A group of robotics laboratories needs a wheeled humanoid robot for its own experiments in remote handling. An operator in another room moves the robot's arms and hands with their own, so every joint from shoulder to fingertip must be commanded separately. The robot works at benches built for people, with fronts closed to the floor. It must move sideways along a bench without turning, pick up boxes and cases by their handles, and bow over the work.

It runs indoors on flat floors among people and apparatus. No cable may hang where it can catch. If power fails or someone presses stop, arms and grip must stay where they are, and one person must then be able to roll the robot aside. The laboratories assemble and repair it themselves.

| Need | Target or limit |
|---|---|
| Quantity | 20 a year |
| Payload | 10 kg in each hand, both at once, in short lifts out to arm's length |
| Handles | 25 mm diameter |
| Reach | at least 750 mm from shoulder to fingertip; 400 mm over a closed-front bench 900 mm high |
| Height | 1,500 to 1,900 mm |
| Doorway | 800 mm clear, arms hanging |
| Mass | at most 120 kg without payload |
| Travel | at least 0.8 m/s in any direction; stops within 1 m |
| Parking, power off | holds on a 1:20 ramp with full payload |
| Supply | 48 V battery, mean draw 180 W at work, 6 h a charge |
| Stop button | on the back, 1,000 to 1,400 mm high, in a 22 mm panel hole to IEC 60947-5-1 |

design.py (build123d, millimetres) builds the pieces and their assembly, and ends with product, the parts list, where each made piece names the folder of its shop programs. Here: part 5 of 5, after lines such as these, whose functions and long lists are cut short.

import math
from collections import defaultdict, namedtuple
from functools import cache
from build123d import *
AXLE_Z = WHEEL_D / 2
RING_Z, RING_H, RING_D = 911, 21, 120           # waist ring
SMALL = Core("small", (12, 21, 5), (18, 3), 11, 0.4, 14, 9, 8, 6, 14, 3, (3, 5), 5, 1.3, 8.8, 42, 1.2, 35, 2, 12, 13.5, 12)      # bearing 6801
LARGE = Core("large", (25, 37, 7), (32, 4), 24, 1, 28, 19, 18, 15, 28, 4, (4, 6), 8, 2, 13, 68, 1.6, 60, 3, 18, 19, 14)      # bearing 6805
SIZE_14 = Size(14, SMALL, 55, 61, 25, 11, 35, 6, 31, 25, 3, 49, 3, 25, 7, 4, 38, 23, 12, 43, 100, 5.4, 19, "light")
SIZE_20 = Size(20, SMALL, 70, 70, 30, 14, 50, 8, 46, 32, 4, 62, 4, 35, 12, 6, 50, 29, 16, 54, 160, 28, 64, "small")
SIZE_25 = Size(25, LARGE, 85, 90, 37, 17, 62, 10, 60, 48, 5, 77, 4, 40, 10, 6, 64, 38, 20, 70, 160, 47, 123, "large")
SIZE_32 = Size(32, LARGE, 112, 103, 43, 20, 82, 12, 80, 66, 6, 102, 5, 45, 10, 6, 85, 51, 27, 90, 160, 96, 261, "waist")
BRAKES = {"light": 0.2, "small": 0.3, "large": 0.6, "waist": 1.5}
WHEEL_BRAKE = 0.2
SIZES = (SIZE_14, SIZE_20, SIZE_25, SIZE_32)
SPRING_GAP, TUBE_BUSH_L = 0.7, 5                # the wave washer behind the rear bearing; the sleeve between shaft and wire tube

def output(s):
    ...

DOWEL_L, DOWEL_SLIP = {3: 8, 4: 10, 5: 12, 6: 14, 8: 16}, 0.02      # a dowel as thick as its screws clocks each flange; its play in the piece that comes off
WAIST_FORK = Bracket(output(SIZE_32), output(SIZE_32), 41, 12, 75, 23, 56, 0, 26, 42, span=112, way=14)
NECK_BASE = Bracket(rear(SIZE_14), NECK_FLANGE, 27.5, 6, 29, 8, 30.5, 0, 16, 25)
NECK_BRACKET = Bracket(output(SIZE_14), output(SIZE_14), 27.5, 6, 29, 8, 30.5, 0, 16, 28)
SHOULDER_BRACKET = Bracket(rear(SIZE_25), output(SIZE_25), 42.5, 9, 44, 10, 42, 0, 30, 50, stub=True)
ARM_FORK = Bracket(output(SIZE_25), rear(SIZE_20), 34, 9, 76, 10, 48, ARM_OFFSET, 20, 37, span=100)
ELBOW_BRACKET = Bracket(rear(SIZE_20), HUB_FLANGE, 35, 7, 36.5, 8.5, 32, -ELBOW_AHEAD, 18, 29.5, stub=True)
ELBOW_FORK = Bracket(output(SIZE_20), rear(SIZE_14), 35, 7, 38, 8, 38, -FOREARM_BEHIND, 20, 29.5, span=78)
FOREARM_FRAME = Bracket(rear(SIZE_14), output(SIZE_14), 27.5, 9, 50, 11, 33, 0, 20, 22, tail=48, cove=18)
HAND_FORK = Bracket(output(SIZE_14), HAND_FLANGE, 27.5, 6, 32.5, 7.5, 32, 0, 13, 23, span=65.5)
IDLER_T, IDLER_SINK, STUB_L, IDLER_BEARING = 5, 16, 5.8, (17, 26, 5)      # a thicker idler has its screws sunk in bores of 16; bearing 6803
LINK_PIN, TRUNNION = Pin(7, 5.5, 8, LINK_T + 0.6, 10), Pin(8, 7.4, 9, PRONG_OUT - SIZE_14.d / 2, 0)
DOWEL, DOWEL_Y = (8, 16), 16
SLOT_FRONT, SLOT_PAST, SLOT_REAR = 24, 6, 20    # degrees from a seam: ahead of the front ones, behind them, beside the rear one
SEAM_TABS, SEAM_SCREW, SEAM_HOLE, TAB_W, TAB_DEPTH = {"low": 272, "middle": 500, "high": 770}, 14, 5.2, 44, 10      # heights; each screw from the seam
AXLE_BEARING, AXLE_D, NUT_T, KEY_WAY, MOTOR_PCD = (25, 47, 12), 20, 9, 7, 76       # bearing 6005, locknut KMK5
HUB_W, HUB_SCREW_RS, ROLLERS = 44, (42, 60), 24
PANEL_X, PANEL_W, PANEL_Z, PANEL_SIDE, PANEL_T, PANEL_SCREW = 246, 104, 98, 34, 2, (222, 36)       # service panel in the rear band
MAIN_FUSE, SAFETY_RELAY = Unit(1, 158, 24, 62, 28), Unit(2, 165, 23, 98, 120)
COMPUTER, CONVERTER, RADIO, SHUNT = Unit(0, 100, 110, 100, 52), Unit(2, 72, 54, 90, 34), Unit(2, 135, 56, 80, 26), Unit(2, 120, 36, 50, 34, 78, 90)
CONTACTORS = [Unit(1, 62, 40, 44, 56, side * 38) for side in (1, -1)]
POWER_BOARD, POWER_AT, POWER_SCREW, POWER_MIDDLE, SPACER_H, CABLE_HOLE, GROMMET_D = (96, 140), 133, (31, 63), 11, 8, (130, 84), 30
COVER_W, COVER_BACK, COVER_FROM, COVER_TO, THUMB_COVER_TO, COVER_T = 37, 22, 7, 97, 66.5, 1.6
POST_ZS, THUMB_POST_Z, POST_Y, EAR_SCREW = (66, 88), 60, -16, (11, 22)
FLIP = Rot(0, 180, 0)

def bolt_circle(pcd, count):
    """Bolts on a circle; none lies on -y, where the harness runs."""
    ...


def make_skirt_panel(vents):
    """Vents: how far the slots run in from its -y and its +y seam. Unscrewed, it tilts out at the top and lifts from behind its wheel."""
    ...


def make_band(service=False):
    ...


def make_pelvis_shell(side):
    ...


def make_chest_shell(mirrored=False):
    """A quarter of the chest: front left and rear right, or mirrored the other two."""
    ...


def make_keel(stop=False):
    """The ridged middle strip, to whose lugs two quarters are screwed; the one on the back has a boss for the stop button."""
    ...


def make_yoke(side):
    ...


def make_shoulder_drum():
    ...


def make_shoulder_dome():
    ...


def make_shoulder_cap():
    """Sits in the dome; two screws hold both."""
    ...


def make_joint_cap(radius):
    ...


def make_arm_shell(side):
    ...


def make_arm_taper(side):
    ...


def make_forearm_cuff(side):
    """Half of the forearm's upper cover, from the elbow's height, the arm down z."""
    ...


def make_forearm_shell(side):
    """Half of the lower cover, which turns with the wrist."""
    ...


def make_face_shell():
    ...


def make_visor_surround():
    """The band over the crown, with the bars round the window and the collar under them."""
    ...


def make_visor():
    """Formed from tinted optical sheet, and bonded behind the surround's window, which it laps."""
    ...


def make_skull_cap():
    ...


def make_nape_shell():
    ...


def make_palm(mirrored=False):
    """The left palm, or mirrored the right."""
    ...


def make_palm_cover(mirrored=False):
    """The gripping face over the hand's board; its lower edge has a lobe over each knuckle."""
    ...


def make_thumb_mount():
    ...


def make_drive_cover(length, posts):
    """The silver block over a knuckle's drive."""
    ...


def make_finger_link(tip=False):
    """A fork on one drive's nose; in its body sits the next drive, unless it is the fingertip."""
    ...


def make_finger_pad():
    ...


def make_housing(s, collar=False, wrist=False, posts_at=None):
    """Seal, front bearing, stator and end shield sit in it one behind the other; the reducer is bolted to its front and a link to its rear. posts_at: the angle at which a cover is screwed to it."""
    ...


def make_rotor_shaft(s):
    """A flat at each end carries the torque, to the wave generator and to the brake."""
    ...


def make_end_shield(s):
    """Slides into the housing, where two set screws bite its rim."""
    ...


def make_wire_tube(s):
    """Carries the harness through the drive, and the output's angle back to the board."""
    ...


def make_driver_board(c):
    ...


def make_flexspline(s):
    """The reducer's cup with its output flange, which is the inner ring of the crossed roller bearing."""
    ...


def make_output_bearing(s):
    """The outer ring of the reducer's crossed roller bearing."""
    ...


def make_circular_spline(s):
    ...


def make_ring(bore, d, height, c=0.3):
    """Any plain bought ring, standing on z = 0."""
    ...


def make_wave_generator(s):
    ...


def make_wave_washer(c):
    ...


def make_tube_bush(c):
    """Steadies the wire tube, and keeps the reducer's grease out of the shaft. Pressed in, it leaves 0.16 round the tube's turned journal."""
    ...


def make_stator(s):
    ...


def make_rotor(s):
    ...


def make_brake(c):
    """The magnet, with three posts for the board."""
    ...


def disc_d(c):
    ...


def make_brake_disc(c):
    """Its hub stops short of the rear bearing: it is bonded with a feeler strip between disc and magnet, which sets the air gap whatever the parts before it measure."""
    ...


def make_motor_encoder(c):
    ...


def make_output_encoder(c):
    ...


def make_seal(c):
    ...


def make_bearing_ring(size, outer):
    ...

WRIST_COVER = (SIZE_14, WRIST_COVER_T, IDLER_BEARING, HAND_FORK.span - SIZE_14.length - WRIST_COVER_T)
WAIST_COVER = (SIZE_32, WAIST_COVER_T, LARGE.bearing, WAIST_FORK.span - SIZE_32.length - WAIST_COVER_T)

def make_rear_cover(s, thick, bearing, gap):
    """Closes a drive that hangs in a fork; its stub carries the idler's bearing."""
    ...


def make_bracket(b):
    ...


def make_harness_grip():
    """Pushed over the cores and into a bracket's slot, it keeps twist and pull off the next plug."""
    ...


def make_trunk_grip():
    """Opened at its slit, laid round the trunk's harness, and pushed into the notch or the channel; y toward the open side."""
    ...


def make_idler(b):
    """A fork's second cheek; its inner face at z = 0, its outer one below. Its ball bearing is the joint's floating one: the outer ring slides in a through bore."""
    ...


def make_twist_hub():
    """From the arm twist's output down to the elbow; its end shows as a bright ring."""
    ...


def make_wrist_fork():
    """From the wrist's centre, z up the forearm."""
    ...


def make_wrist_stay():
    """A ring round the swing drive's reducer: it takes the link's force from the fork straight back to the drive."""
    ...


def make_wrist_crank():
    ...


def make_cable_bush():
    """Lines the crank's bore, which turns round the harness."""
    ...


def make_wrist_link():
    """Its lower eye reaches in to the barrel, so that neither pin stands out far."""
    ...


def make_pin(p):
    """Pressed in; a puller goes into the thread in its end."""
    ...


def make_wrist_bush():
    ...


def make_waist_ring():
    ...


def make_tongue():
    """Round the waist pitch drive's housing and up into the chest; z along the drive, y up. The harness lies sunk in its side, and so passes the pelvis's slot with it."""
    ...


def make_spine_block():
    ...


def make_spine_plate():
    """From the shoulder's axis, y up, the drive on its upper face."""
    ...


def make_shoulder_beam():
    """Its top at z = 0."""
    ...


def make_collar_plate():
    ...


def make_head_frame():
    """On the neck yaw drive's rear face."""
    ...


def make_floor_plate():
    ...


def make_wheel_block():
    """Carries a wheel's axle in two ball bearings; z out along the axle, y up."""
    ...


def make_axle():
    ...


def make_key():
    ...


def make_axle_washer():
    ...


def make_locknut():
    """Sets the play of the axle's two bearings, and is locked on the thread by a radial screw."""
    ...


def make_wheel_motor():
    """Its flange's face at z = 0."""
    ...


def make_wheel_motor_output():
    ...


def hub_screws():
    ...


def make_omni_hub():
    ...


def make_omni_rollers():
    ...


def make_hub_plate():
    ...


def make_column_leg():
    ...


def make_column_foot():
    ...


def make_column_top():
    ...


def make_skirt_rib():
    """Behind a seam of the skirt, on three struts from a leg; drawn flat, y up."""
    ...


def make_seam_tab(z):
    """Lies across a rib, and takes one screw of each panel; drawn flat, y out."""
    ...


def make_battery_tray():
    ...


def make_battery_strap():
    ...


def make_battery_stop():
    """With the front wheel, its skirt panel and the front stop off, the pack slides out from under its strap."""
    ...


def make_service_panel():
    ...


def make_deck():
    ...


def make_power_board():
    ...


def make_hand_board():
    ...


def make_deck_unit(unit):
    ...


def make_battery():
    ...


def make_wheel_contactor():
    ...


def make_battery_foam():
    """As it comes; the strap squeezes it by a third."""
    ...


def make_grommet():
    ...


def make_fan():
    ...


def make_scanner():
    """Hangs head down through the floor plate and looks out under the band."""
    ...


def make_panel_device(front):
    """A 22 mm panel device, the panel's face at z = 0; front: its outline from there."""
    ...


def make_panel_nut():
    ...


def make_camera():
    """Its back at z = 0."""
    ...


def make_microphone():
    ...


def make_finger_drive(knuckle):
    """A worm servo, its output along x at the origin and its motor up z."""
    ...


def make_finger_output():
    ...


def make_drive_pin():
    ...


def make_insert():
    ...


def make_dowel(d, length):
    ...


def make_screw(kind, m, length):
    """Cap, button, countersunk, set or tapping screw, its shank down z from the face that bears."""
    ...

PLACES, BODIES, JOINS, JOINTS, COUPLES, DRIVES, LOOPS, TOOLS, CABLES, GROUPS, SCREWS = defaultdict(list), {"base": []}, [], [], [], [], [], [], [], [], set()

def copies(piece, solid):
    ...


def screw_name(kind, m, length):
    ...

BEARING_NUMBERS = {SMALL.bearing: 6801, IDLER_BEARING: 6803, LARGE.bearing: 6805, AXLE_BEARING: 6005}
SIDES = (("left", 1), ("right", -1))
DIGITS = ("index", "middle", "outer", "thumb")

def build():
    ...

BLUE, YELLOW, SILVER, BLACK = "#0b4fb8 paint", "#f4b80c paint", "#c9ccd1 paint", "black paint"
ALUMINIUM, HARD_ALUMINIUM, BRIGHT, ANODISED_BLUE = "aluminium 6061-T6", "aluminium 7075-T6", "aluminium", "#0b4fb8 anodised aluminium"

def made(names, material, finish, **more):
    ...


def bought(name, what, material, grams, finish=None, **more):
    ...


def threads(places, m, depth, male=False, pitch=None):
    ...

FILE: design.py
def piece_list():
    pieces = {
        **made("Skirt panel front, Skirt panel left, Skirt panel right", "ASA", BLUE), **made("Band, Rear band", "ASA", YELLOW),
        **made("Chest shell A, Chest shell B, Keel, Back keel, Face shell, Finger link, Fingertip", "PETG", BLUE), **made("Visor surround", "PETG", YELLOW),
        **made("Pelvis shell A, Pelvis shell B, Yoke A, Yoke B, Shoulder drum, Shoulder dome, Shoulder cap, Arm shell A, Arm shell B, Arm taper A, Arm taper B, Elbow cap, Small cap, "
               "Forearm cuff A, Forearm cuff B, Forearm shell A, Forearm shell B, Skull cap, Nape shell, Palm left, Palm right, Thumb mount", "resin", BLUE),
        **made("Palm cover left, Palm cover right", "resin", YELLOW), **made("Finger cover, Thumb cover", "resin", SILVER), **made("Visor", "PC", "#0a1c46 tinted clear"),
        **made("Finger pad", "rubber NBR", "#f4b80c rubber"), **made("Harness grip, Trunk grip", "rubber NBR", "black rubber"),
        **made("Waist housing, Arm housing, Forearm housing, Waist cover, Wrist cover, Waist ring, Waist fork, Waist idler, Spine block, Spine plate, Shoulder beam, Twist hub, "
               "Elbow idler, Wrist stay, Hand idler, Wheel block, Hub plate", ALUMINIUM, BRIGHT),
        **made("Neck base, Neck bracket, Elbow bracket, Elbow fork, Forearm frame, Wrist housing, Wrist fork, Wrist crank, Hand fork", HARD_ALUMINIUM, BRIGHT),
        **made("Shoulder bracket, Arm fork", HARD_ALUMINIUM, ANODISED_BLUE), **made("Arm idler", ALUMINIUM, ANODISED_BLUE), **made("Tongue", ALUMINIUM, YELLOW),
        **made("Collar plate, Head frame", "aluminium 5052-H32", BRIGHT), **made("Wrist link", "phosphor bronze", "phosphor bronze"), **made("Wrist bush", "brass C360", "brass"),
        **made("Link pin, Trunnion", "alloy steel 42CrMo4", "blackened steel"), **made("Axle, Axle washer", "steel C45", "blackened steel"),
        **made("Floor plate, Column leg, Column foot, Column top, Skirt rib, Seam tab low, Seam tab middle, Seam tab high, Deck, Battery tray, Battery strap, Battery stop, Service panel", "mild steel S235", BLACK),
        **made("Power board, Hand board, Driver board small, Driver board large", "FR4", "FR4"),
        **bought("Battery", "lithium-ion battery pack 48 V 25 Ah 1.2 kWh with protection board and thermistor", "ABS", 10500, "dark grey plastic"),
        **bought("Main fuse", "covered holder with MIDI fuse 60 A 58 V", "PBT", 55, "black plastic"),
        **bought("Safety relay", "safety relay 12 V 3 W, two channels, feedback loop, two instant and two 2 s delayed contacts", "PA6", 230, "#f4b80c plastic"),
        **bought("Shunt regulator", "shunt regulator 57 V with brake resistor and thermal switch, 600 W for 1 s", "aluminium", 150),
        **bought("Battery foam", "self-adhesive EPDM foam tape 50 x 3", "foam", 3, "black rubber"), **bought("Grommet", "push-in grommet for a hole of 30 in 4 mm plate", "rubber EPDM", 4, "black rubber"),
        **bought("Computer", "fanless multi-core computer 12 V 45 W with four terminated CAN FD ports, digital inputs and inertial sensor", "aluminium", 900, "dark grey paint"),
        **bought("Radio", "5G and Wi-Fi 6 router 12 V 8 W with two radio stop contacts", "aluminium", 250, "dark grey paint"),
        **bought("Converter", "DC-DC converter 48 V to 12 V 120 W", "aluminium", 320), **bought("Contactor", "DC contactor 48 V 100 A with mirror contact and economiser, coil 12 V 2 W", "PBT", 300, "black plastic"),
        **bought("Wheel contactor", "DC contactor 48 V 30 A for circuit boards, with mirror contact, coil 12 V 2 W", "PBT", 80, "black plastic"),
        **bought("Fan", "fan 60 x 25, 48 V 2 W", "PBT", 60, "black plastic"), **bought("Spacer", "spacer 7 x 8 for M3", "PA6", 0.3, "white plastic"),
        **bought("Laser scanner", "2D laser scanner 360 degrees, 12 V 4 W", "PC", 190, "black plastic"), **bought("Stereo camera", "stereo camera module 12 V 2 W", "aluminium", 45, "black plastic"),
        **bought("Microphone", "microphone capsule 13 mm", "ABS", 2, "black plastic"), **bought("Cable bush", "polymer sleeve 12x14x4", "acetal (POM)", 0.2, "white plastic"),
        **bought("Panel nut", "panel nut M22x1", "brass", 6, "nickel", threads=threads([FLIP], 22, 4, pitch=1)),
        **bought("Locknut", "locknut KMK5 M25x1.5 with integral lock", "steel", 35, threads=threads([FLIP], 25, NUT_T, pitch=1.5)), **bought("Key", "parallel key DIN 6885 A 6x6x22", "steel", 6),
        **bought("Drive pin", "square key DIN 6885 B 5x5x18", "steel", 3.5), "Dowel": {"bought": "ISO2338 8x16"}, "Insert": {"bought": "INSERT M5x8"},
        **{name: {"bought": name.replace("Dowel", "ISO2338")} for name in PLACES if name.startswith("Dowel ")},
    }
    for name, what, finish in (("Stop button", "emergency stop switch 22 mm, mushroom head 40, two break contacts", "red plastic"), ("Main switch", "key switch 22 mm, three positions, 48 V 4 A", "black plastic"), ("Charging socket", "charging socket 22 mm, 2 poles and a pilot, 60 V 8 A", "nickel")):
        pieces |= bought(name, what, "PA6", 45, finish, threads=threads([Pos(0, 0, -PANEL_T)], 22, 12, True, 1))
    for name, grams, finish in (("Wheel gearmotor", 2900, "dark grey paint"), ("Wheel gearmotor output", 120, "steel")):
        pieces |= bought(name, f"servo gearmotor 48 V 200 W, planetary 32:1, hollow shaft 20, with driver, encoder and a brake of {WHEEL_BRAKE} N m with release input", "steel", grams, finish)
    wheel = "omni wheel 230 x 50, single row of rollers, 130 kg"
    pieces |= bought("Omni hub", wheel, "aluminium", 1300, "black paint", threads=threads([Pos(0, 0, HUB_W / 2) * p for p in hub_screws()], 6, 12)) | bought("Omni rollers", wheel, "rubber", 1500, "black rubber")
    for name, what, grams in (("Knuckle servo", "self-locking worm gear servo 16 mm, 12 V, 2 N m, serial bus", 42), ("Finger servo", "self-locking worm gear servo 14 x 12 mm with hardened gears, 12 V, 1.6 N m, serial bus", 24)):
        pieces |= bought(name, what, "aluminium", grams, "#0b2f70 paint") | bought(name + " output", what, "steel", 3)
    for number in BEARING_NUMBERS.values():
        pieces |= {f"Bearing {number} {ring}": {"bought": f"BEARING {number}"} for ring in ("inner", "outer")}
    for s, gear, stator, magnets, torque in zip(SIZES, (350, 650, 1200, 2400), (48, 85, 180, 430), (14, 30, 65, 190), (0.3, 1, 1.4, 3)):
        what = f"strain wave reducer size {s.n}, {s.ratio}:1, with crossed roller output bearing"
        for name, share in (("Output bearing", 0.33), ("Circular spline", 0.29), ("Wave generator", 0.1)):
            pieces |= bought(f"{name} {s.n}", what, "steel", round(gear * share))
        pieces |= bought(f"Flexspline {s.n}", what, "steel", round(gear * 0.28), threads=threads(bolt_circle(s.out_pcd, s.count), s.out_m, output(s).depth))
        what = f"frameless servo motor {s.stator_d} x {s.stator_l}, 48 V, {torque} N m peak"
        pieces |= bought(f"Stator {s.n}", what, "steel", stator, "copper") | bought(f"Rotor {s.n}", what, "steel", magnets, "nickel")
        pieces |= made(f"Housing {s.n}, End shield {s.n}, Wire tube {s.n}", ALUMINIUM, BRIGHT) | made(f"Rotor shaft {s.n}", "steel C45", "steel")
    for (name, torque), c, grams in zip(BRAKES.items(), (SMALL, SMALL, LARGE, LARGE), (32, 32, 135, 135)):
        what = f"permanent-magnet power-off brake {c.board_d} mm, {torque} N m, 48 V"
        pieces |= bought(f"Brake {name}", what, "steel", grams, "blackened steel") | bought(f"Brake disc {name}", what, "steel", grams // 4)
    for c, grams in ((SMALL, 32), (LARGE, 135)):
        pieces |= bought(f"Motor encoder {c.name}", f"magnetic encoder ring {disc_d(c) - 1:g} mm", "ferrite", grams // 30, "black plastic")
        pieces |= bought(f"Output encoder {c.name}", f"magnetic encoder ring {c.tube + 10} mm", "ferrite", 1, "black plastic")
        pieces |= bought(f"Wave washer {c.name}", f"wave spring washer for bearing {BEARING_NUMBERS[c.bearing]}, free 1.6, fitted {SPRING_GAP}", "spring steel", round(grams / 100, 1), "blackened steel")
        pieces |= bought(f"Tube bush {c.name}", f"polymer sleeve bearing {c.tube}x{c.bore}x{TUBE_BUSH_L}", "acetal (POM)", 0.2, "white plastic")
        pieces |= bought(f"Seal {c.name}", f"shaft seal {c.bearing[0]}x{c.seal[0]}x{c.seal[1]} NBR", "rubber NBR", grams // 30, "black rubber")
    standards = {"Cap": "ISO4762 M", "Button": "ISO7380 M", "Countersunk": "ISO10642 M", "Set": "ISO4026 M", "Tapping": "TAPPING "}
    return pieces | {screw_name(kind, m, length): {"bought": f"{standards[kind]}{m:g}x{length:g}"} for kind, m, length in sorted(SCREWS)}


DRIVE_OFF = 300
REAR_TURN = round(math.degrees(DRIVE_OFF / AXLE_Z) / 2)      # driving sideways, the rear wheels turn half as fast as the front one


def both(**moves):
    return {f"{name} {joint.replace('_', ' ')}": value for name, _ in SIDES for joint, value in moves.items()}


def grip(angle):
    return {f"{name} {digit} {k}": angle * (0.4 if digit == "thumb" else 1) for name, _ in SIDES for digit in DIGITS for k in (1, 2, 3)}


if __name__ == "__main__":
    order = build()
    assembly = Compound(children=[
        *copies("Floor plate", make_floor_plate()),  # Floor plate
        *copies("Laser scanner", make_scanner()),  # Laser scanner
        *copies("Wheel block", make_wheel_block()),  # Wheel block
        *copies("Bearing 6005 outer", make_bearing_ring(AXLE_BEARING, outer=True)),  # Bearing 6005 outer
        *copies("Bearing 6005 inner", make_bearing_ring(AXLE_BEARING, outer=False)),  # Bearing 6005 inner
        *copies("Axle", make_axle()),  # Axle
        *copies("Locknut", make_locknut()),  # Locknut
        *copies("Key", make_key()),  # Key
        *copies("Wheel gearmotor", make_wheel_motor()),  # Wheel gearmotor
        *copies("Wheel gearmotor output", make_wheel_motor_output()),  # Wheel gearmotor output
        *copies("Service panel", make_service_panel()),  # Service panel
        *copies("Stop button", make_panel_device([(29, 8), (22, 8), (22, 15), (40, 17), (40, 24), (32, 29), (0, 31)])),  # Stop button
        *copies("Panel nut", make_panel_nut()),  # Panel nut
        *copies("Main switch", make_panel_device([(20, 3), (20, 26), (0, 26)])),  # Main switch
        *copies("Charging socket", make_panel_device([(21, 3), (21, 26), (16, 26), (16, 16), (0, 16)])),  # Charging socket
        *copies("Battery tray", make_battery_tray()),  # Battery tray
        *copies("Battery", make_battery()),  # Battery
        *copies("Battery strap", make_battery_strap()),  # Battery strap
        *copies("Battery foam", make_battery_foam()),  # Battery foam
        *copies("Battery stop", make_battery_stop()),  # Battery stop
        *copies("Main fuse", make_deck_unit(MAIN_FUSE)),  # Main fuse
        *copies("Safety relay", make_deck_unit(SAFETY_RELAY)),  # Safety relay
        *copies("Deck", make_deck()),  # Deck
        *copies("Column leg", make_column_leg()),  # Column leg
        *copies("Column foot", make_column_foot()),  # Column foot
        *copies("Skirt rib", make_skirt_rib()),  # Skirt rib
        *copies("Seam tab low", make_seam_tab(SEAM_TABS["low"])),  # Seam tab low
        *copies("Seam tab middle", make_seam_tab(SEAM_TABS["middle"])),  # Seam tab middle
        *copies("Seam tab high", make_seam_tab(SEAM_TABS["high"])),  # Seam tab high
        *copies("Column top", make_column_top()),  # Column top
        *copies("Grommet", make_grommet()),  # Grommet
        *copies("Fan", make_fan()),  # Fan
        *copies("Contactor", make_deck_unit(CONTACTORS[0])),  # Contactor
        *copies("Shunt regulator", make_deck_unit(SHUNT)),  # Shunt regulator
        *copies("Converter", make_deck_unit(CONVERTER)),  # Converter
        *copies("Computer", make_deck_unit(COMPUTER)),  # Computer
        *copies("Radio", make_deck_unit(RADIO)),  # Radio
        *copies("Spacer", make_ring(3.2, 7, SPACER_H)),  # Spacer
        *copies("Power board", make_power_board()),  # Power board
        *copies("Wheel contactor", make_wheel_contactor()),  # Wheel contactor
        *copies("Housing 32", make_housing(SIZE_32)),  # Housing 32
        *copies("Seal large", make_seal(LARGE)),  # Seal large
        *copies("Bearing 6805 outer", make_bearing_ring(LARGE.bearing, outer=True)),  # Bearing 6805 outer
        *copies("Bearing 6805 inner", make_bearing_ring(LARGE.bearing, outer=False)),  # Bearing 6805 inner
        *copies("Stator 32", make_stator(SIZE_32)),  # Stator 32
        *copies("Rotor shaft 32", make_rotor_shaft(SIZE_32)),  # Rotor shaft 32
        *copies("Rotor 32", make_rotor(SIZE_32)),  # Rotor 32
        *copies("Tube bush large", make_tube_bush(LARGE)),  # Tube bush large
        *copies("End shield 32", make_end_shield(SIZE_32)),  # End shield 32
        *copies("Wave washer large", make_wave_washer(LARGE)),  # Wave washer large
        *copies("Brake disc large", make_brake_disc(LARGE)),  # Brake disc large
        *copies("Brake large", make_brake(LARGE)),  # Brake large
        *copies("Brake disc waist", make_brake_disc(LARGE)),  # Brake disc waist
        *copies("Brake waist", make_brake(LARGE)),  # Brake waist
        *copies("Wave generator 32", make_wave_generator(SIZE_32)),  # Wave generator 32
        *copies("Flexspline 32", make_flexspline(SIZE_32)),  # Flexspline 32
        *copies("Circular spline 32", make_circular_spline(SIZE_32)),  # Circular spline 32
        *copies("Output bearing 32", make_output_bearing(SIZE_32)),  # Output bearing 32
        *copies("Wire tube 32", make_wire_tube(SIZE_32)),  # Wire tube 32
        *copies("Motor encoder large", make_motor_encoder(LARGE)),  # Motor encoder large
        *copies("Output encoder large", make_output_encoder(LARGE)),  # Output encoder large
        *copies("Driver board large", make_driver_board(LARGE)),  # Driver board large
        *copies("Waist ring", make_waist_ring()),  # Waist ring
        *copies("Waist fork", make_bracket(WAIST_FORK)),  # Waist fork
        *copies("Waist housing", make_housing(SIZE_32, collar=True)),  # Waist housing
        *copies("Waist cover", make_rear_cover(*WAIST_COVER)),  # Waist cover
        *copies("Tongue", make_tongue()),  # Tongue
        *copies("Trunk grip", make_trunk_grip()),  # Trunk grip
        *copies("Waist idler", make_idler(WAIST_FORK)),  # Waist idler
        *copies("Skirt panel front", make_skirt_panel((SLOT_FRONT, SLOT_FRONT))),  # Skirt panel front
        *copies("Skirt panel left", make_skirt_panel((SLOT_PAST, SLOT_REAR))),  # Skirt panel left
        *copies("Skirt panel right", make_skirt_panel((SLOT_REAR, SLOT_PAST))),  # Skirt panel right
        *copies("Band", make_band()),  # Band
        *copies("Rear band", make_band(service=True)),  # Rear band
        *copies("Omni hub", make_omni_hub()),  # Omni hub
        *copies("Omni rollers", make_omni_rollers()),  # Omni rollers
        *copies("Axle washer", make_axle_washer()),  # Axle washer
        *copies("Hub plate", make_hub_plate()),  # Hub plate
        *copies("Spine block", make_spine_block()),  # Spine block
        *copies("Housing 25", make_housing(SIZE_25)),  # Housing 25
        *copies("Stator 25", make_stator(SIZE_25)),  # Stator 25
        *copies("Rotor shaft 25", make_rotor_shaft(SIZE_25)),  # Rotor shaft 25
        *copies("Rotor 25", make_rotor(SIZE_25)),  # Rotor 25
        *copies("End shield 25", make_end_shield(SIZE_25)),  # End shield 25
        *copies("Wave generator 25", make_wave_generator(SIZE_25)),  # Wave generator 25
        *copies("Flexspline 25", make_flexspline(SIZE_25)),  # Flexspline 25
        *copies("Circular spline 25", make_circular_spline(SIZE_25)),  # Circular spline 25
        *copies("Output bearing 25", make_output_bearing(SIZE_25)),  # Output bearing 25
        *copies("Wire tube 25", make_wire_tube(SIZE_25)),  # Wire tube 25
        *copies("Spine plate", make_spine_plate()),  # Spine plate
        *copies("Shoulder beam", make_shoulder_beam()),  # Shoulder beam
        *copies("Dowel", make_dowel(*DOWEL)),  # Dowel
        *copies("Dowel 3x8", make_dowel(3, DOWEL_L[3])),  # Dowel 3x8
        *copies("Dowel 4x10", make_dowel(4, DOWEL_L[4])),  # Dowel 4x10
        *copies("Dowel 5x12", make_dowel(5, DOWEL_L[5])),  # Dowel 5x12
        *copies("Dowel 6x14", make_dowel(6, DOWEL_L[6])),  # Dowel 6x14
        *copies("Dowel 6x35", make_dowel(6, DOWEL_L[6] + RING_H)),  # Dowel 6x35
        *copies("Collar plate", make_collar_plate()),  # Collar plate
        *copies("Neck base", make_bracket(NECK_BASE)),  # Neck base
        *copies("Harness grip", make_harness_grip()),  # Harness grip
        *copies("Housing 14", make_housing(SIZE_14)),  # Housing 14
        *copies("Seal small", make_seal(SMALL)),  # Seal small
        *copies("Bearing 6801 outer", make_bearing_ring(SMALL.bearing, outer=True)),  # Bearing 6801 outer
        *copies("Bearing 6801 inner", make_bearing_ring(SMALL.bearing, outer=False)),  # Bearing 6801 inner
        *copies("Stator 14", make_stator(SIZE_14)),  # Stator 14
        *copies("Rotor shaft 14", make_rotor_shaft(SIZE_14)),  # Rotor shaft 14
        *copies("Rotor 14", make_rotor(SIZE_14)),  # Rotor 14
        *copies("Tube bush small", make_tube_bush(SMALL)),  # Tube bush small
        *copies("End shield 14", make_end_shield(SIZE_14)),  # End shield 14
        *copies("Wave washer small", make_wave_washer(SMALL)),  # Wave washer small
        *copies("Brake disc small", make_brake_disc(SMALL)),  # Brake disc small
        *copies("Brake small", make_brake(SMALL)),  # Brake small
        *copies("Brake disc light", make_brake_disc(SMALL)),  # Brake disc light
        *copies("Brake light", make_brake(SMALL)),  # Brake light
        *copies("Wave generator 14", make_wave_generator(SIZE_14)),  # Wave generator 14
        *copies("Flexspline 14", make_flexspline(SIZE_14)),  # Flexspline 14
        *copies("Circular spline 14", make_circular_spline(SIZE_14)),  # Circular spline 14
        *copies("Output bearing 14", make_output_bearing(SIZE_14)),  # Output bearing 14
        *copies("Wire tube 14", make_wire_tube(SIZE_14)),  # Wire tube 14
        *copies("Motor encoder small", make_motor_encoder(SMALL)),  # Motor encoder small
        *copies("Output encoder small", make_output_encoder(SMALL)),  # Output encoder small
        *copies("Driver board small", make_driver_board(SMALL)),  # Driver board small
        *copies("Neck bracket", make_bracket(NECK_BRACKET)),  # Neck bracket
        *copies("Small cap", make_joint_cap(SIZE_14.d / 2)),  # Small cap
        *copies("Shoulder bracket", make_bracket(SHOULDER_BRACKET)),  # Shoulder bracket
        *copies("Shoulder drum", make_shoulder_drum()),  # Shoulder drum
        *copies("Arm housing", make_housing(SIZE_20, posts_at=90)),  # Arm housing
        *copies("Stator 20", make_stator(SIZE_20)),  # Stator 20
        *copies("Rotor shaft 20", make_rotor_shaft(SIZE_20)),  # Rotor shaft 20
        *copies("Rotor 20", make_rotor(SIZE_20)),  # Rotor 20
        *copies("End shield 20", make_end_shield(SIZE_20)),  # End shield 20
        *copies("Wave generator 20", make_wave_generator(SIZE_20)),  # Wave generator 20
        *copies("Flexspline 20", make_flexspline(SIZE_20)),  # Flexspline 20
        *copies("Circular spline 20", make_circular_spline(SIZE_20)),  # Circular spline 20
        *copies("Output bearing 20", make_output_bearing(SIZE_20)),  # Output bearing 20
        *copies("Wire tube 20", make_wire_tube(SIZE_20)),  # Wire tube 20
        *copies("Arm fork", make_bracket(ARM_FORK)),  # Arm fork
        *copies("Twist hub", make_twist_hub()),  # Twist hub
        *copies("Arm idler", make_idler(ARM_FORK)),  # Arm idler
        *copies("Bearing 6803 outer", make_bearing_ring(IDLER_BEARING, outer=True)),  # Bearing 6803 outer
        *copies("Bearing 6803 inner", make_bearing_ring(IDLER_BEARING, outer=False)),  # Bearing 6803 inner
        *copies("Elbow bracket", make_bracket(ELBOW_BRACKET)),  # Elbow bracket
        *copies("Housing 20", make_housing(SIZE_20)),  # Housing 20
        *copies("Forearm housing", make_housing(SIZE_14, posts_at=0)),  # Forearm housing
        *copies("Elbow fork", make_bracket(ELBOW_FORK)),  # Elbow fork
        *copies("Elbow idler", make_idler(ELBOW_FORK)),  # Elbow idler
        *copies("Elbow cap", make_joint_cap(SIZE_20.d / 2)),  # Elbow cap
        *copies("Forearm frame", make_bracket(FOREARM_FRAME)),  # Forearm frame
        *copies("Wrist fork", make_wrist_fork()),  # Wrist fork
        *copies("Wrist bush", make_wrist_bush()),  # Wrist bush
        *copies("Wrist stay", make_wrist_stay()),  # Wrist stay
        *copies("Wrist crank", make_wrist_crank()),  # Wrist crank
        *copies("Cable bush", make_cable_bush()),  # Cable bush
        *copies("Wrist link", make_wrist_link()),  # Wrist link
        *copies("Link pin", make_pin(LINK_PIN)),  # Link pin
        *copies("Wrist housing", make_housing(SIZE_14, wrist=True)),  # Wrist housing
        *copies("Wrist cover", make_rear_cover(*WRIST_COVER)),  # Wrist cover
        *copies("Trunnion", make_pin(TRUNNION)),  # Trunnion
        *copies("Palm left", make_palm()),  # Palm left
        *copies("Insert", make_insert()),  # Insert
        *copies("Hand board", make_hand_board()),  # Hand board
        *copies("Palm cover left", make_palm_cover()),  # Palm cover left
        *copies("Thumb mount", make_thumb_mount()),  # Thumb mount
        *copies("Knuckle servo", make_finger_drive(knuckle=True)),  # Knuckle servo
        *copies("Knuckle servo output", make_finger_output()),  # Knuckle servo output
        *copies("Finger link", make_finger_link()),  # Finger link
        *copies("Drive pin", make_drive_pin()),  # Drive pin
        *copies("Finger pad", make_finger_pad()),  # Finger pad
        *copies("Finger servo", make_finger_drive(knuckle=False)),  # Finger servo
        *copies("Finger servo output", make_finger_output()),  # Finger servo output
        *copies("Fingertip", make_finger_link(tip=True)),  # Fingertip
        *copies("Thumb cover", make_drive_cover(THUMB_COVER_TO, [THUMB_POST_Z])),  # Thumb cover
        *copies("Finger cover", make_drive_cover(COVER_TO, POST_ZS)),  # Finger cover
        *copies("Hand fork", make_bracket(HAND_FORK)),  # Hand fork
        *copies("Hand idler", make_idler(HAND_FORK)),  # Hand idler
        *copies("Palm right", make_palm(mirrored=True)),  # Palm right
        *copies("Palm cover right", make_palm_cover(mirrored=True)),  # Palm cover right
        *copies("Pelvis shell A", make_pelvis_shell(-1)),  # Pelvis shell A
        *copies("Pelvis shell B", make_pelvis_shell(1)),  # Pelvis shell B
        *copies("Keel", make_keel()),  # Keel
        *copies("Back keel", make_keel(stop=True)),  # Back keel
        *copies("Chest shell A", make_chest_shell()),  # Chest shell A
        *copies("Chest shell B", make_chest_shell(mirrored=True)),  # Chest shell B
        *copies("Yoke A", make_yoke(-1)),  # Yoke A
        *copies("Yoke B", make_yoke(1)),  # Yoke B
        *copies("Arm shell A", make_arm_shell(-1)),  # Arm shell A
        *copies("Arm taper A", make_arm_taper(-1)),  # Arm taper A
        *copies("Forearm cuff A", make_forearm_cuff(-1)),  # Forearm cuff A
        *copies("Forearm shell A", make_forearm_shell(-1)),  # Forearm shell A
        *copies("Arm shell B", make_arm_shell(1)),  # Arm shell B
        *copies("Arm taper B", make_arm_taper(1)),  # Arm taper B
        *copies("Forearm cuff B", make_forearm_cuff(1)),  # Forearm cuff B
        *copies("Forearm shell B", make_forearm_shell(1)),  # Forearm shell B
        *copies("Shoulder dome", make_shoulder_dome()),  # Shoulder dome
        *copies("Shoulder cap", make_shoulder_cap()),  # Shoulder cap
        *copies("Head frame", make_head_frame()),  # Head frame
        *copies("Stereo camera", make_camera()),  # Stereo camera
        *copies("Face shell", make_face_shell()),  # Face shell
        *copies("Microphone", make_microphone()),  # Microphone
        *copies("Nape shell", make_nape_shell()),  # Nape shell
        *copies("Visor surround", make_visor_surround()),  # Visor surround
        *copies("Visor", make_visor()),  # Visor
        *copies("Skull cap", make_skull_cap()),  # Skull cap
        *copies("Button screw M2.5x6", make_screw("Button", 2.5, 6)),  # Button screw M2.5x6
        *copies("Button screw M2.5x10", make_screw("Button", 2.5, 10)),  # Button screw M2.5x10
        *copies("Button screw M3x8", make_screw("Button", 3, 8)),  # Button screw M3x8
        *copies("Button screw M3x10", make_screw("Button", 3, 10)),  # Button screw M3x10
        *copies("Button screw M4x10", make_screw("Button", 4, 10)),  # Button screw M4x10
        *copies("Button screw M4x12", make_screw("Button", 4, 12)),  # Button screw M4x12
        *copies("Button screw M5x12", make_screw("Button", 5, 12)),  # Button screw M5x12

        *copies("Button screw M5x14", make_screw("Button", 5, 14)),  # Button screw M5x14
        *copies("Button screw M8x20", make_screw("Button", 8, 20)),  # Button screw M8x20
        *copies("Cap screw M2x12", make_screw("Cap", 2, 12)),  # Cap screw M2x12
        *copies("Cap screw M3x6", make_screw("Cap", 3, 6)),  # Cap screw M3x6
        *copies("Cap screw M3x8", make_screw("Cap", 3, 8)),  # Cap screw M3x8
        *copies("Cap screw M3x10", make_screw("Cap", 3, 10)),  # Cap screw M3x10
        *copies("Cap screw M3x12", make_screw("Cap", 3, 12)),  # Cap screw M3x12
        *copies("Cap screw M3x14", make_screw("Cap", 3, 14)),  # Cap screw M3x14
        *copies("Cap screw M3x18", make_screw("Cap", 3, 18)),  # Cap screw M3x18
        *copies("Cap screw M3x25", make_screw("Cap", 3, 25)),  # Cap screw M3x25
        *copies("Cap screw M4x6", make_screw("Cap", 4, 6)),  # Cap screw M4x6
        *copies("Cap screw M4x8", make_screw("Cap", 4, 8)),  # Cap screw M4x8
        *copies("Cap screw M4x10", make_screw("Cap", 4, 10)),  # Cap screw M4x10
        *copies("Cap screw M4x12", make_screw("Cap", 4, 12)),  # Cap screw M4x12
        *copies("Cap screw M4x16", make_screw("Cap", 4, 16)),  # Cap screw M4x16
        *copies("Cap screw M4x18", make_screw("Cap", 4, 18)),  # Cap screw M4x18
        *copies("Cap screw M4x30", make_screw("Cap", 4, 30)),  # Cap screw M4x30
        *copies("Cap screw M4x35", make_screw("Cap", 4, 35)),  # Cap screw M4x35
        *copies("Cap screw M4x40", make_screw("Cap", 4, 40)),  # Cap screw M4x40
        *copies("Cap screw M5x18", make_screw("Cap", 5, 18)),  # Cap screw M5x18
        *copies("Cap screw M5x45", make_screw("Cap", 5, 45)),  # Cap screw M5x45
        *copies("Cap screw M6x14", make_screw("Cap", 6, 14)),  # Cap screw M6x14
        *copies("Cap screw M6x20", make_screw("Cap", 6, 20)),  # Cap screw M6x20
        *copies("Cap screw M6x35", make_screw("Cap", 6, 35)),  # Cap screw M6x35
        *copies("Cap screw M8x18", make_screw("Cap", 8, 18)),  # Cap screw M8x18
        *copies("Cap screw M8x25", make_screw("Cap", 8, 25)),  # Cap screw M8x25
        *copies("Countersunk screw M3x12", make_screw("Countersunk", 3, 12)),  # Countersunk screw M3x12
        *copies("Countersunk screw M3x14", make_screw("Countersunk", 3, 14)),  # Countersunk screw M3x14
        *copies("Countersunk screw M3x16", make_screw("Countersunk", 3, 16)),  # Countersunk screw M3x16
        *copies("Countersunk screw M4x14", make_screw("Countersunk", 4, 14)),  # Countersunk screw M4x14
        *copies("Countersunk screw M4x16", make_screw("Countersunk", 4, 16)),  # Countersunk screw M4x16
        *copies("Countersunk screw M4x20", make_screw("Countersunk", 4, 20)),  # Countersunk screw M4x20
        *copies("Countersunk screw M5x14", make_screw("Countersunk", 5, 14)),  # Countersunk screw M5x14
        *copies("Countersunk screw M5x18", make_screw("Countersunk", 5, 18)),  # Countersunk screw M5x18
        *copies("Countersunk screw M6x14", make_screw("Countersunk", 6, 14)),  # Countersunk screw M6x14
        *copies("Countersunk screw M6x20", make_screw("Countersunk", 6, 20)),  # Countersunk screw M6x20
        *copies("Countersunk screw M6x55", make_screw("Countersunk", 6, 55)),  # Countersunk screw M6x55
        *copies("Countersunk screw M8x20", make_screw("Countersunk", 8, 20)),  # Countersunk screw M8x20
        *copies("Set screw M3x5", make_screw("Set", 3, 5)),  # Set screw M3x5
        *copies("Set screw M4x6", make_screw("Set", 4, 6)),  # Set screw M4x6
        *copies("Tapping screw 2.9x9.5", make_screw("Tapping", 2.9, 9.5)),  # Tapping screw 2.9x9.5
        *copies("Tapping screw 2.9x13", make_screw("Tapping", 2.9, 13)),  # Tapping screw 2.9x13
        *copies("Tapping screw 2.9x19", make_screw("Tapping", 2.9, 19)),  # Tapping screw 2.9x19
    ])

    product = {
        "name": "Wheeled humanoid robot",
        "yearly": 20,
        "pieces": piece_list(),
        "bodies": BODIES,
        "joins": JOINS,
        "joints": JOINTS,
        "couples": COUPLES,
        "loops": LOOPS,
        "drives": DRIVES,
        # 10 kg a hand is a short-time load: with the forearm level it asks 47 N m of the elbow and 14 of the wrist, three quarters of their peaks, and the brakes hold it between moves.
        # Without a time limit a level forearm carries 4 kg, and a hanging arm all 10: hooked round a handle of 25, they ask 0.71 N m of each finger's first two joints.
        # The tipping edges lie 135 from the middle, so it has a load chart, as a crane has. Facing a wheel it holds 20 kg at any reach. Facing between two wheels it holds 20 kg drawn in,
        # 13 with level arms, 8 if it also bows 15 degrees, and none at full bow and reach. It drives only with its centre of mass 55 inside every edge, where falling brakes lift no wheel.
        # The computer weighs the load by the motors' currents, reads the tilt from its inertial sensor, and keeps to that chart.
        # It lets no bow ask more than 240 N m of the waist, and on a ramp it drives at 0.5 m/s at most.
        "tools": TOOLS,
        # Rails: the battery gives 48 V through its protection board and a 60 A fuse to the power board. It is charged there through a 6.3 A fuse and a diode, so the socket is dead;
        # the charger's plug grounds the pilot, and the computer then keeps the wheels still.
        # The key switch (3.15 A) feeds only the fan and the converter, whose 12 V, 10 A run the computer and, behind a 3 A fuse, the radio, the safety relay and the coils.
        # In its third position all that is off, and it lifts the three wheels' brakes straight from the pack, so that a stopped robot is rolled away by hand.
        # Two contactors in series feed the 48 V drive rail. The first fills it through a fuse, a PTC and a relay; the second bridges these once the rail is up. No path leads from that rail to the key's.
        # Stop: both contacts of the button, each in series with one of the radio's, go to the safety relay's two channels. One instant contact drops the wheel contactor, and with it the wheels' brakes.
        # The other has the computer ramp all axes down, the wheels at 0.6 m/s2 should their contactor stick.
        # After 2 s one delayed contact drops the first contactor, and the other the second and the precharge relay, whatever the computer does: either cuts the rail, and every brake falls.
        # It starts again only if all four mirror contacts have closed.
        # A shunt regulator holds the drive rail under 57 V when the motors feed back. It has a 4 A time-lag fuse, and its thermal switch lies in the first stop channel.
        # Ten more fused branches leave that rail: three wheel gearmotors (6.3 A each, behind the wheel contactor; driver, encoder and brake built in), waist yaw and pitch (6.3 A each), the neck (3.15 A),
        # and in each arm's harness one for the two shoulder drives and one for the five below them and the hand (6.3 A each). Their plugs, boards and cores bear more than their fuses.
        # Four CAN FD lines leave the computer, which ends each with 120 ohms. The arms' end on the hand boards. The neck's ends on the neck yaw's board, and the base's, after the wheels
        # and the waist yaw, on the waist pitch's: on these two driver boards, and no others, the jumper is soldered shut.
        # Each board drives its motor (small 2.5 A, large 8 A peak in the windings) and brake, and reads both encoder rings. At peak torque and full speed a drive takes from the rail:
        # size 14 1.2 A, size 20 2.3 A, size 25 4.6 A, size 32 6.2 A. Lifting 10 kg at full speed takes 3.6 A in a shoulder's branch and 4.3 A in a lower arm's; the drivers share a limit of 6 A a branch.
        # In a limb the cores run from board to board through the wire tubes, loose in a PTFE braid, so that 160 degrees only lay them into a helix 0.2 mm longer.
        # No plug has to pass a small drive's tube: its outgoing lead is threaded from the front and soldered to its board on the bench, and its plug passes the brackets' bores of 12 and more.
        # The two neck drives' leads meet at an in-line plug. The waist pitch's board and the neck yaw's are the last on their lines, so one of their sockets stays empty.
        # Each hand board makes 12 V, 3.5 A for twelve bus servos. Scanners and camera hang on the computer (12 V and data in one cable; the camera's is a coax with plugs 3.5 across), and the microphones on the camera.
        "cables": CABLES,
        "rolls": {"along": [1, 0, 0], "wheels": [["front wheel", "Omni rollers-1"]]},
        "order": order,
        "show": [
            {"move": {"roll": DRIVE_OFF, "left wheel": REAR_TURN, "right wheel": REAR_TURN, "neck yaw": 90, **both(shoulder_roll=10, elbow=60)}, "seconds": 1.2},
            {"move": {"waist pitch": 15, "neck pitch": 15, **both(shoulder_pitch=45, elbow=45, shoulder_roll=4), "left forearm twist": -80, "right forearm twist": 80}, "seconds": 1.2},
            {"move": {**grip(25), **both(wrist_bend=-10), "left arm twist": 6, "right arm twist": -6}, "seconds": 0.8},
            {"move": {"waist pitch": 0, "neck pitch": 0, **both(shoulder_pitch=0, elbow=100), "left wrist swing": 20, "right wrist swing": -20}, "seconds": 1.2},
            {"move": {"waist yaw": 60, "neck yaw": 120}, "seconds": 1.4},
            {"move": {**grip(0), **both(shoulder_pitch=5, elbow=70, wrist_bend=-20)}, "seconds": 1},
        ],
        # Standing by on its brakes it takes 102 W. At work it takes 180: the drivers hold the lifted brakes at 65 % of their voltage, 40 W with the wheels', and the motors average 38.
        # Nine tenths of the pack then last ten hours and six.
        "spec": {"grams": 108000, "size": [None, None, 1700], "volts": 48, "watts": 180, "run_hours": 6,
                 "loads": [{"on": tool["on"], "newtons": round(9.81 * tool["payload_kg"]), "way": [0, 0, -1], "at": tool["at"]} for tool in TOOLS]
                 + [{"joint": f"{name} middle 2", "newton_metres": 0.71} for name, _ in SIDES]},
    }
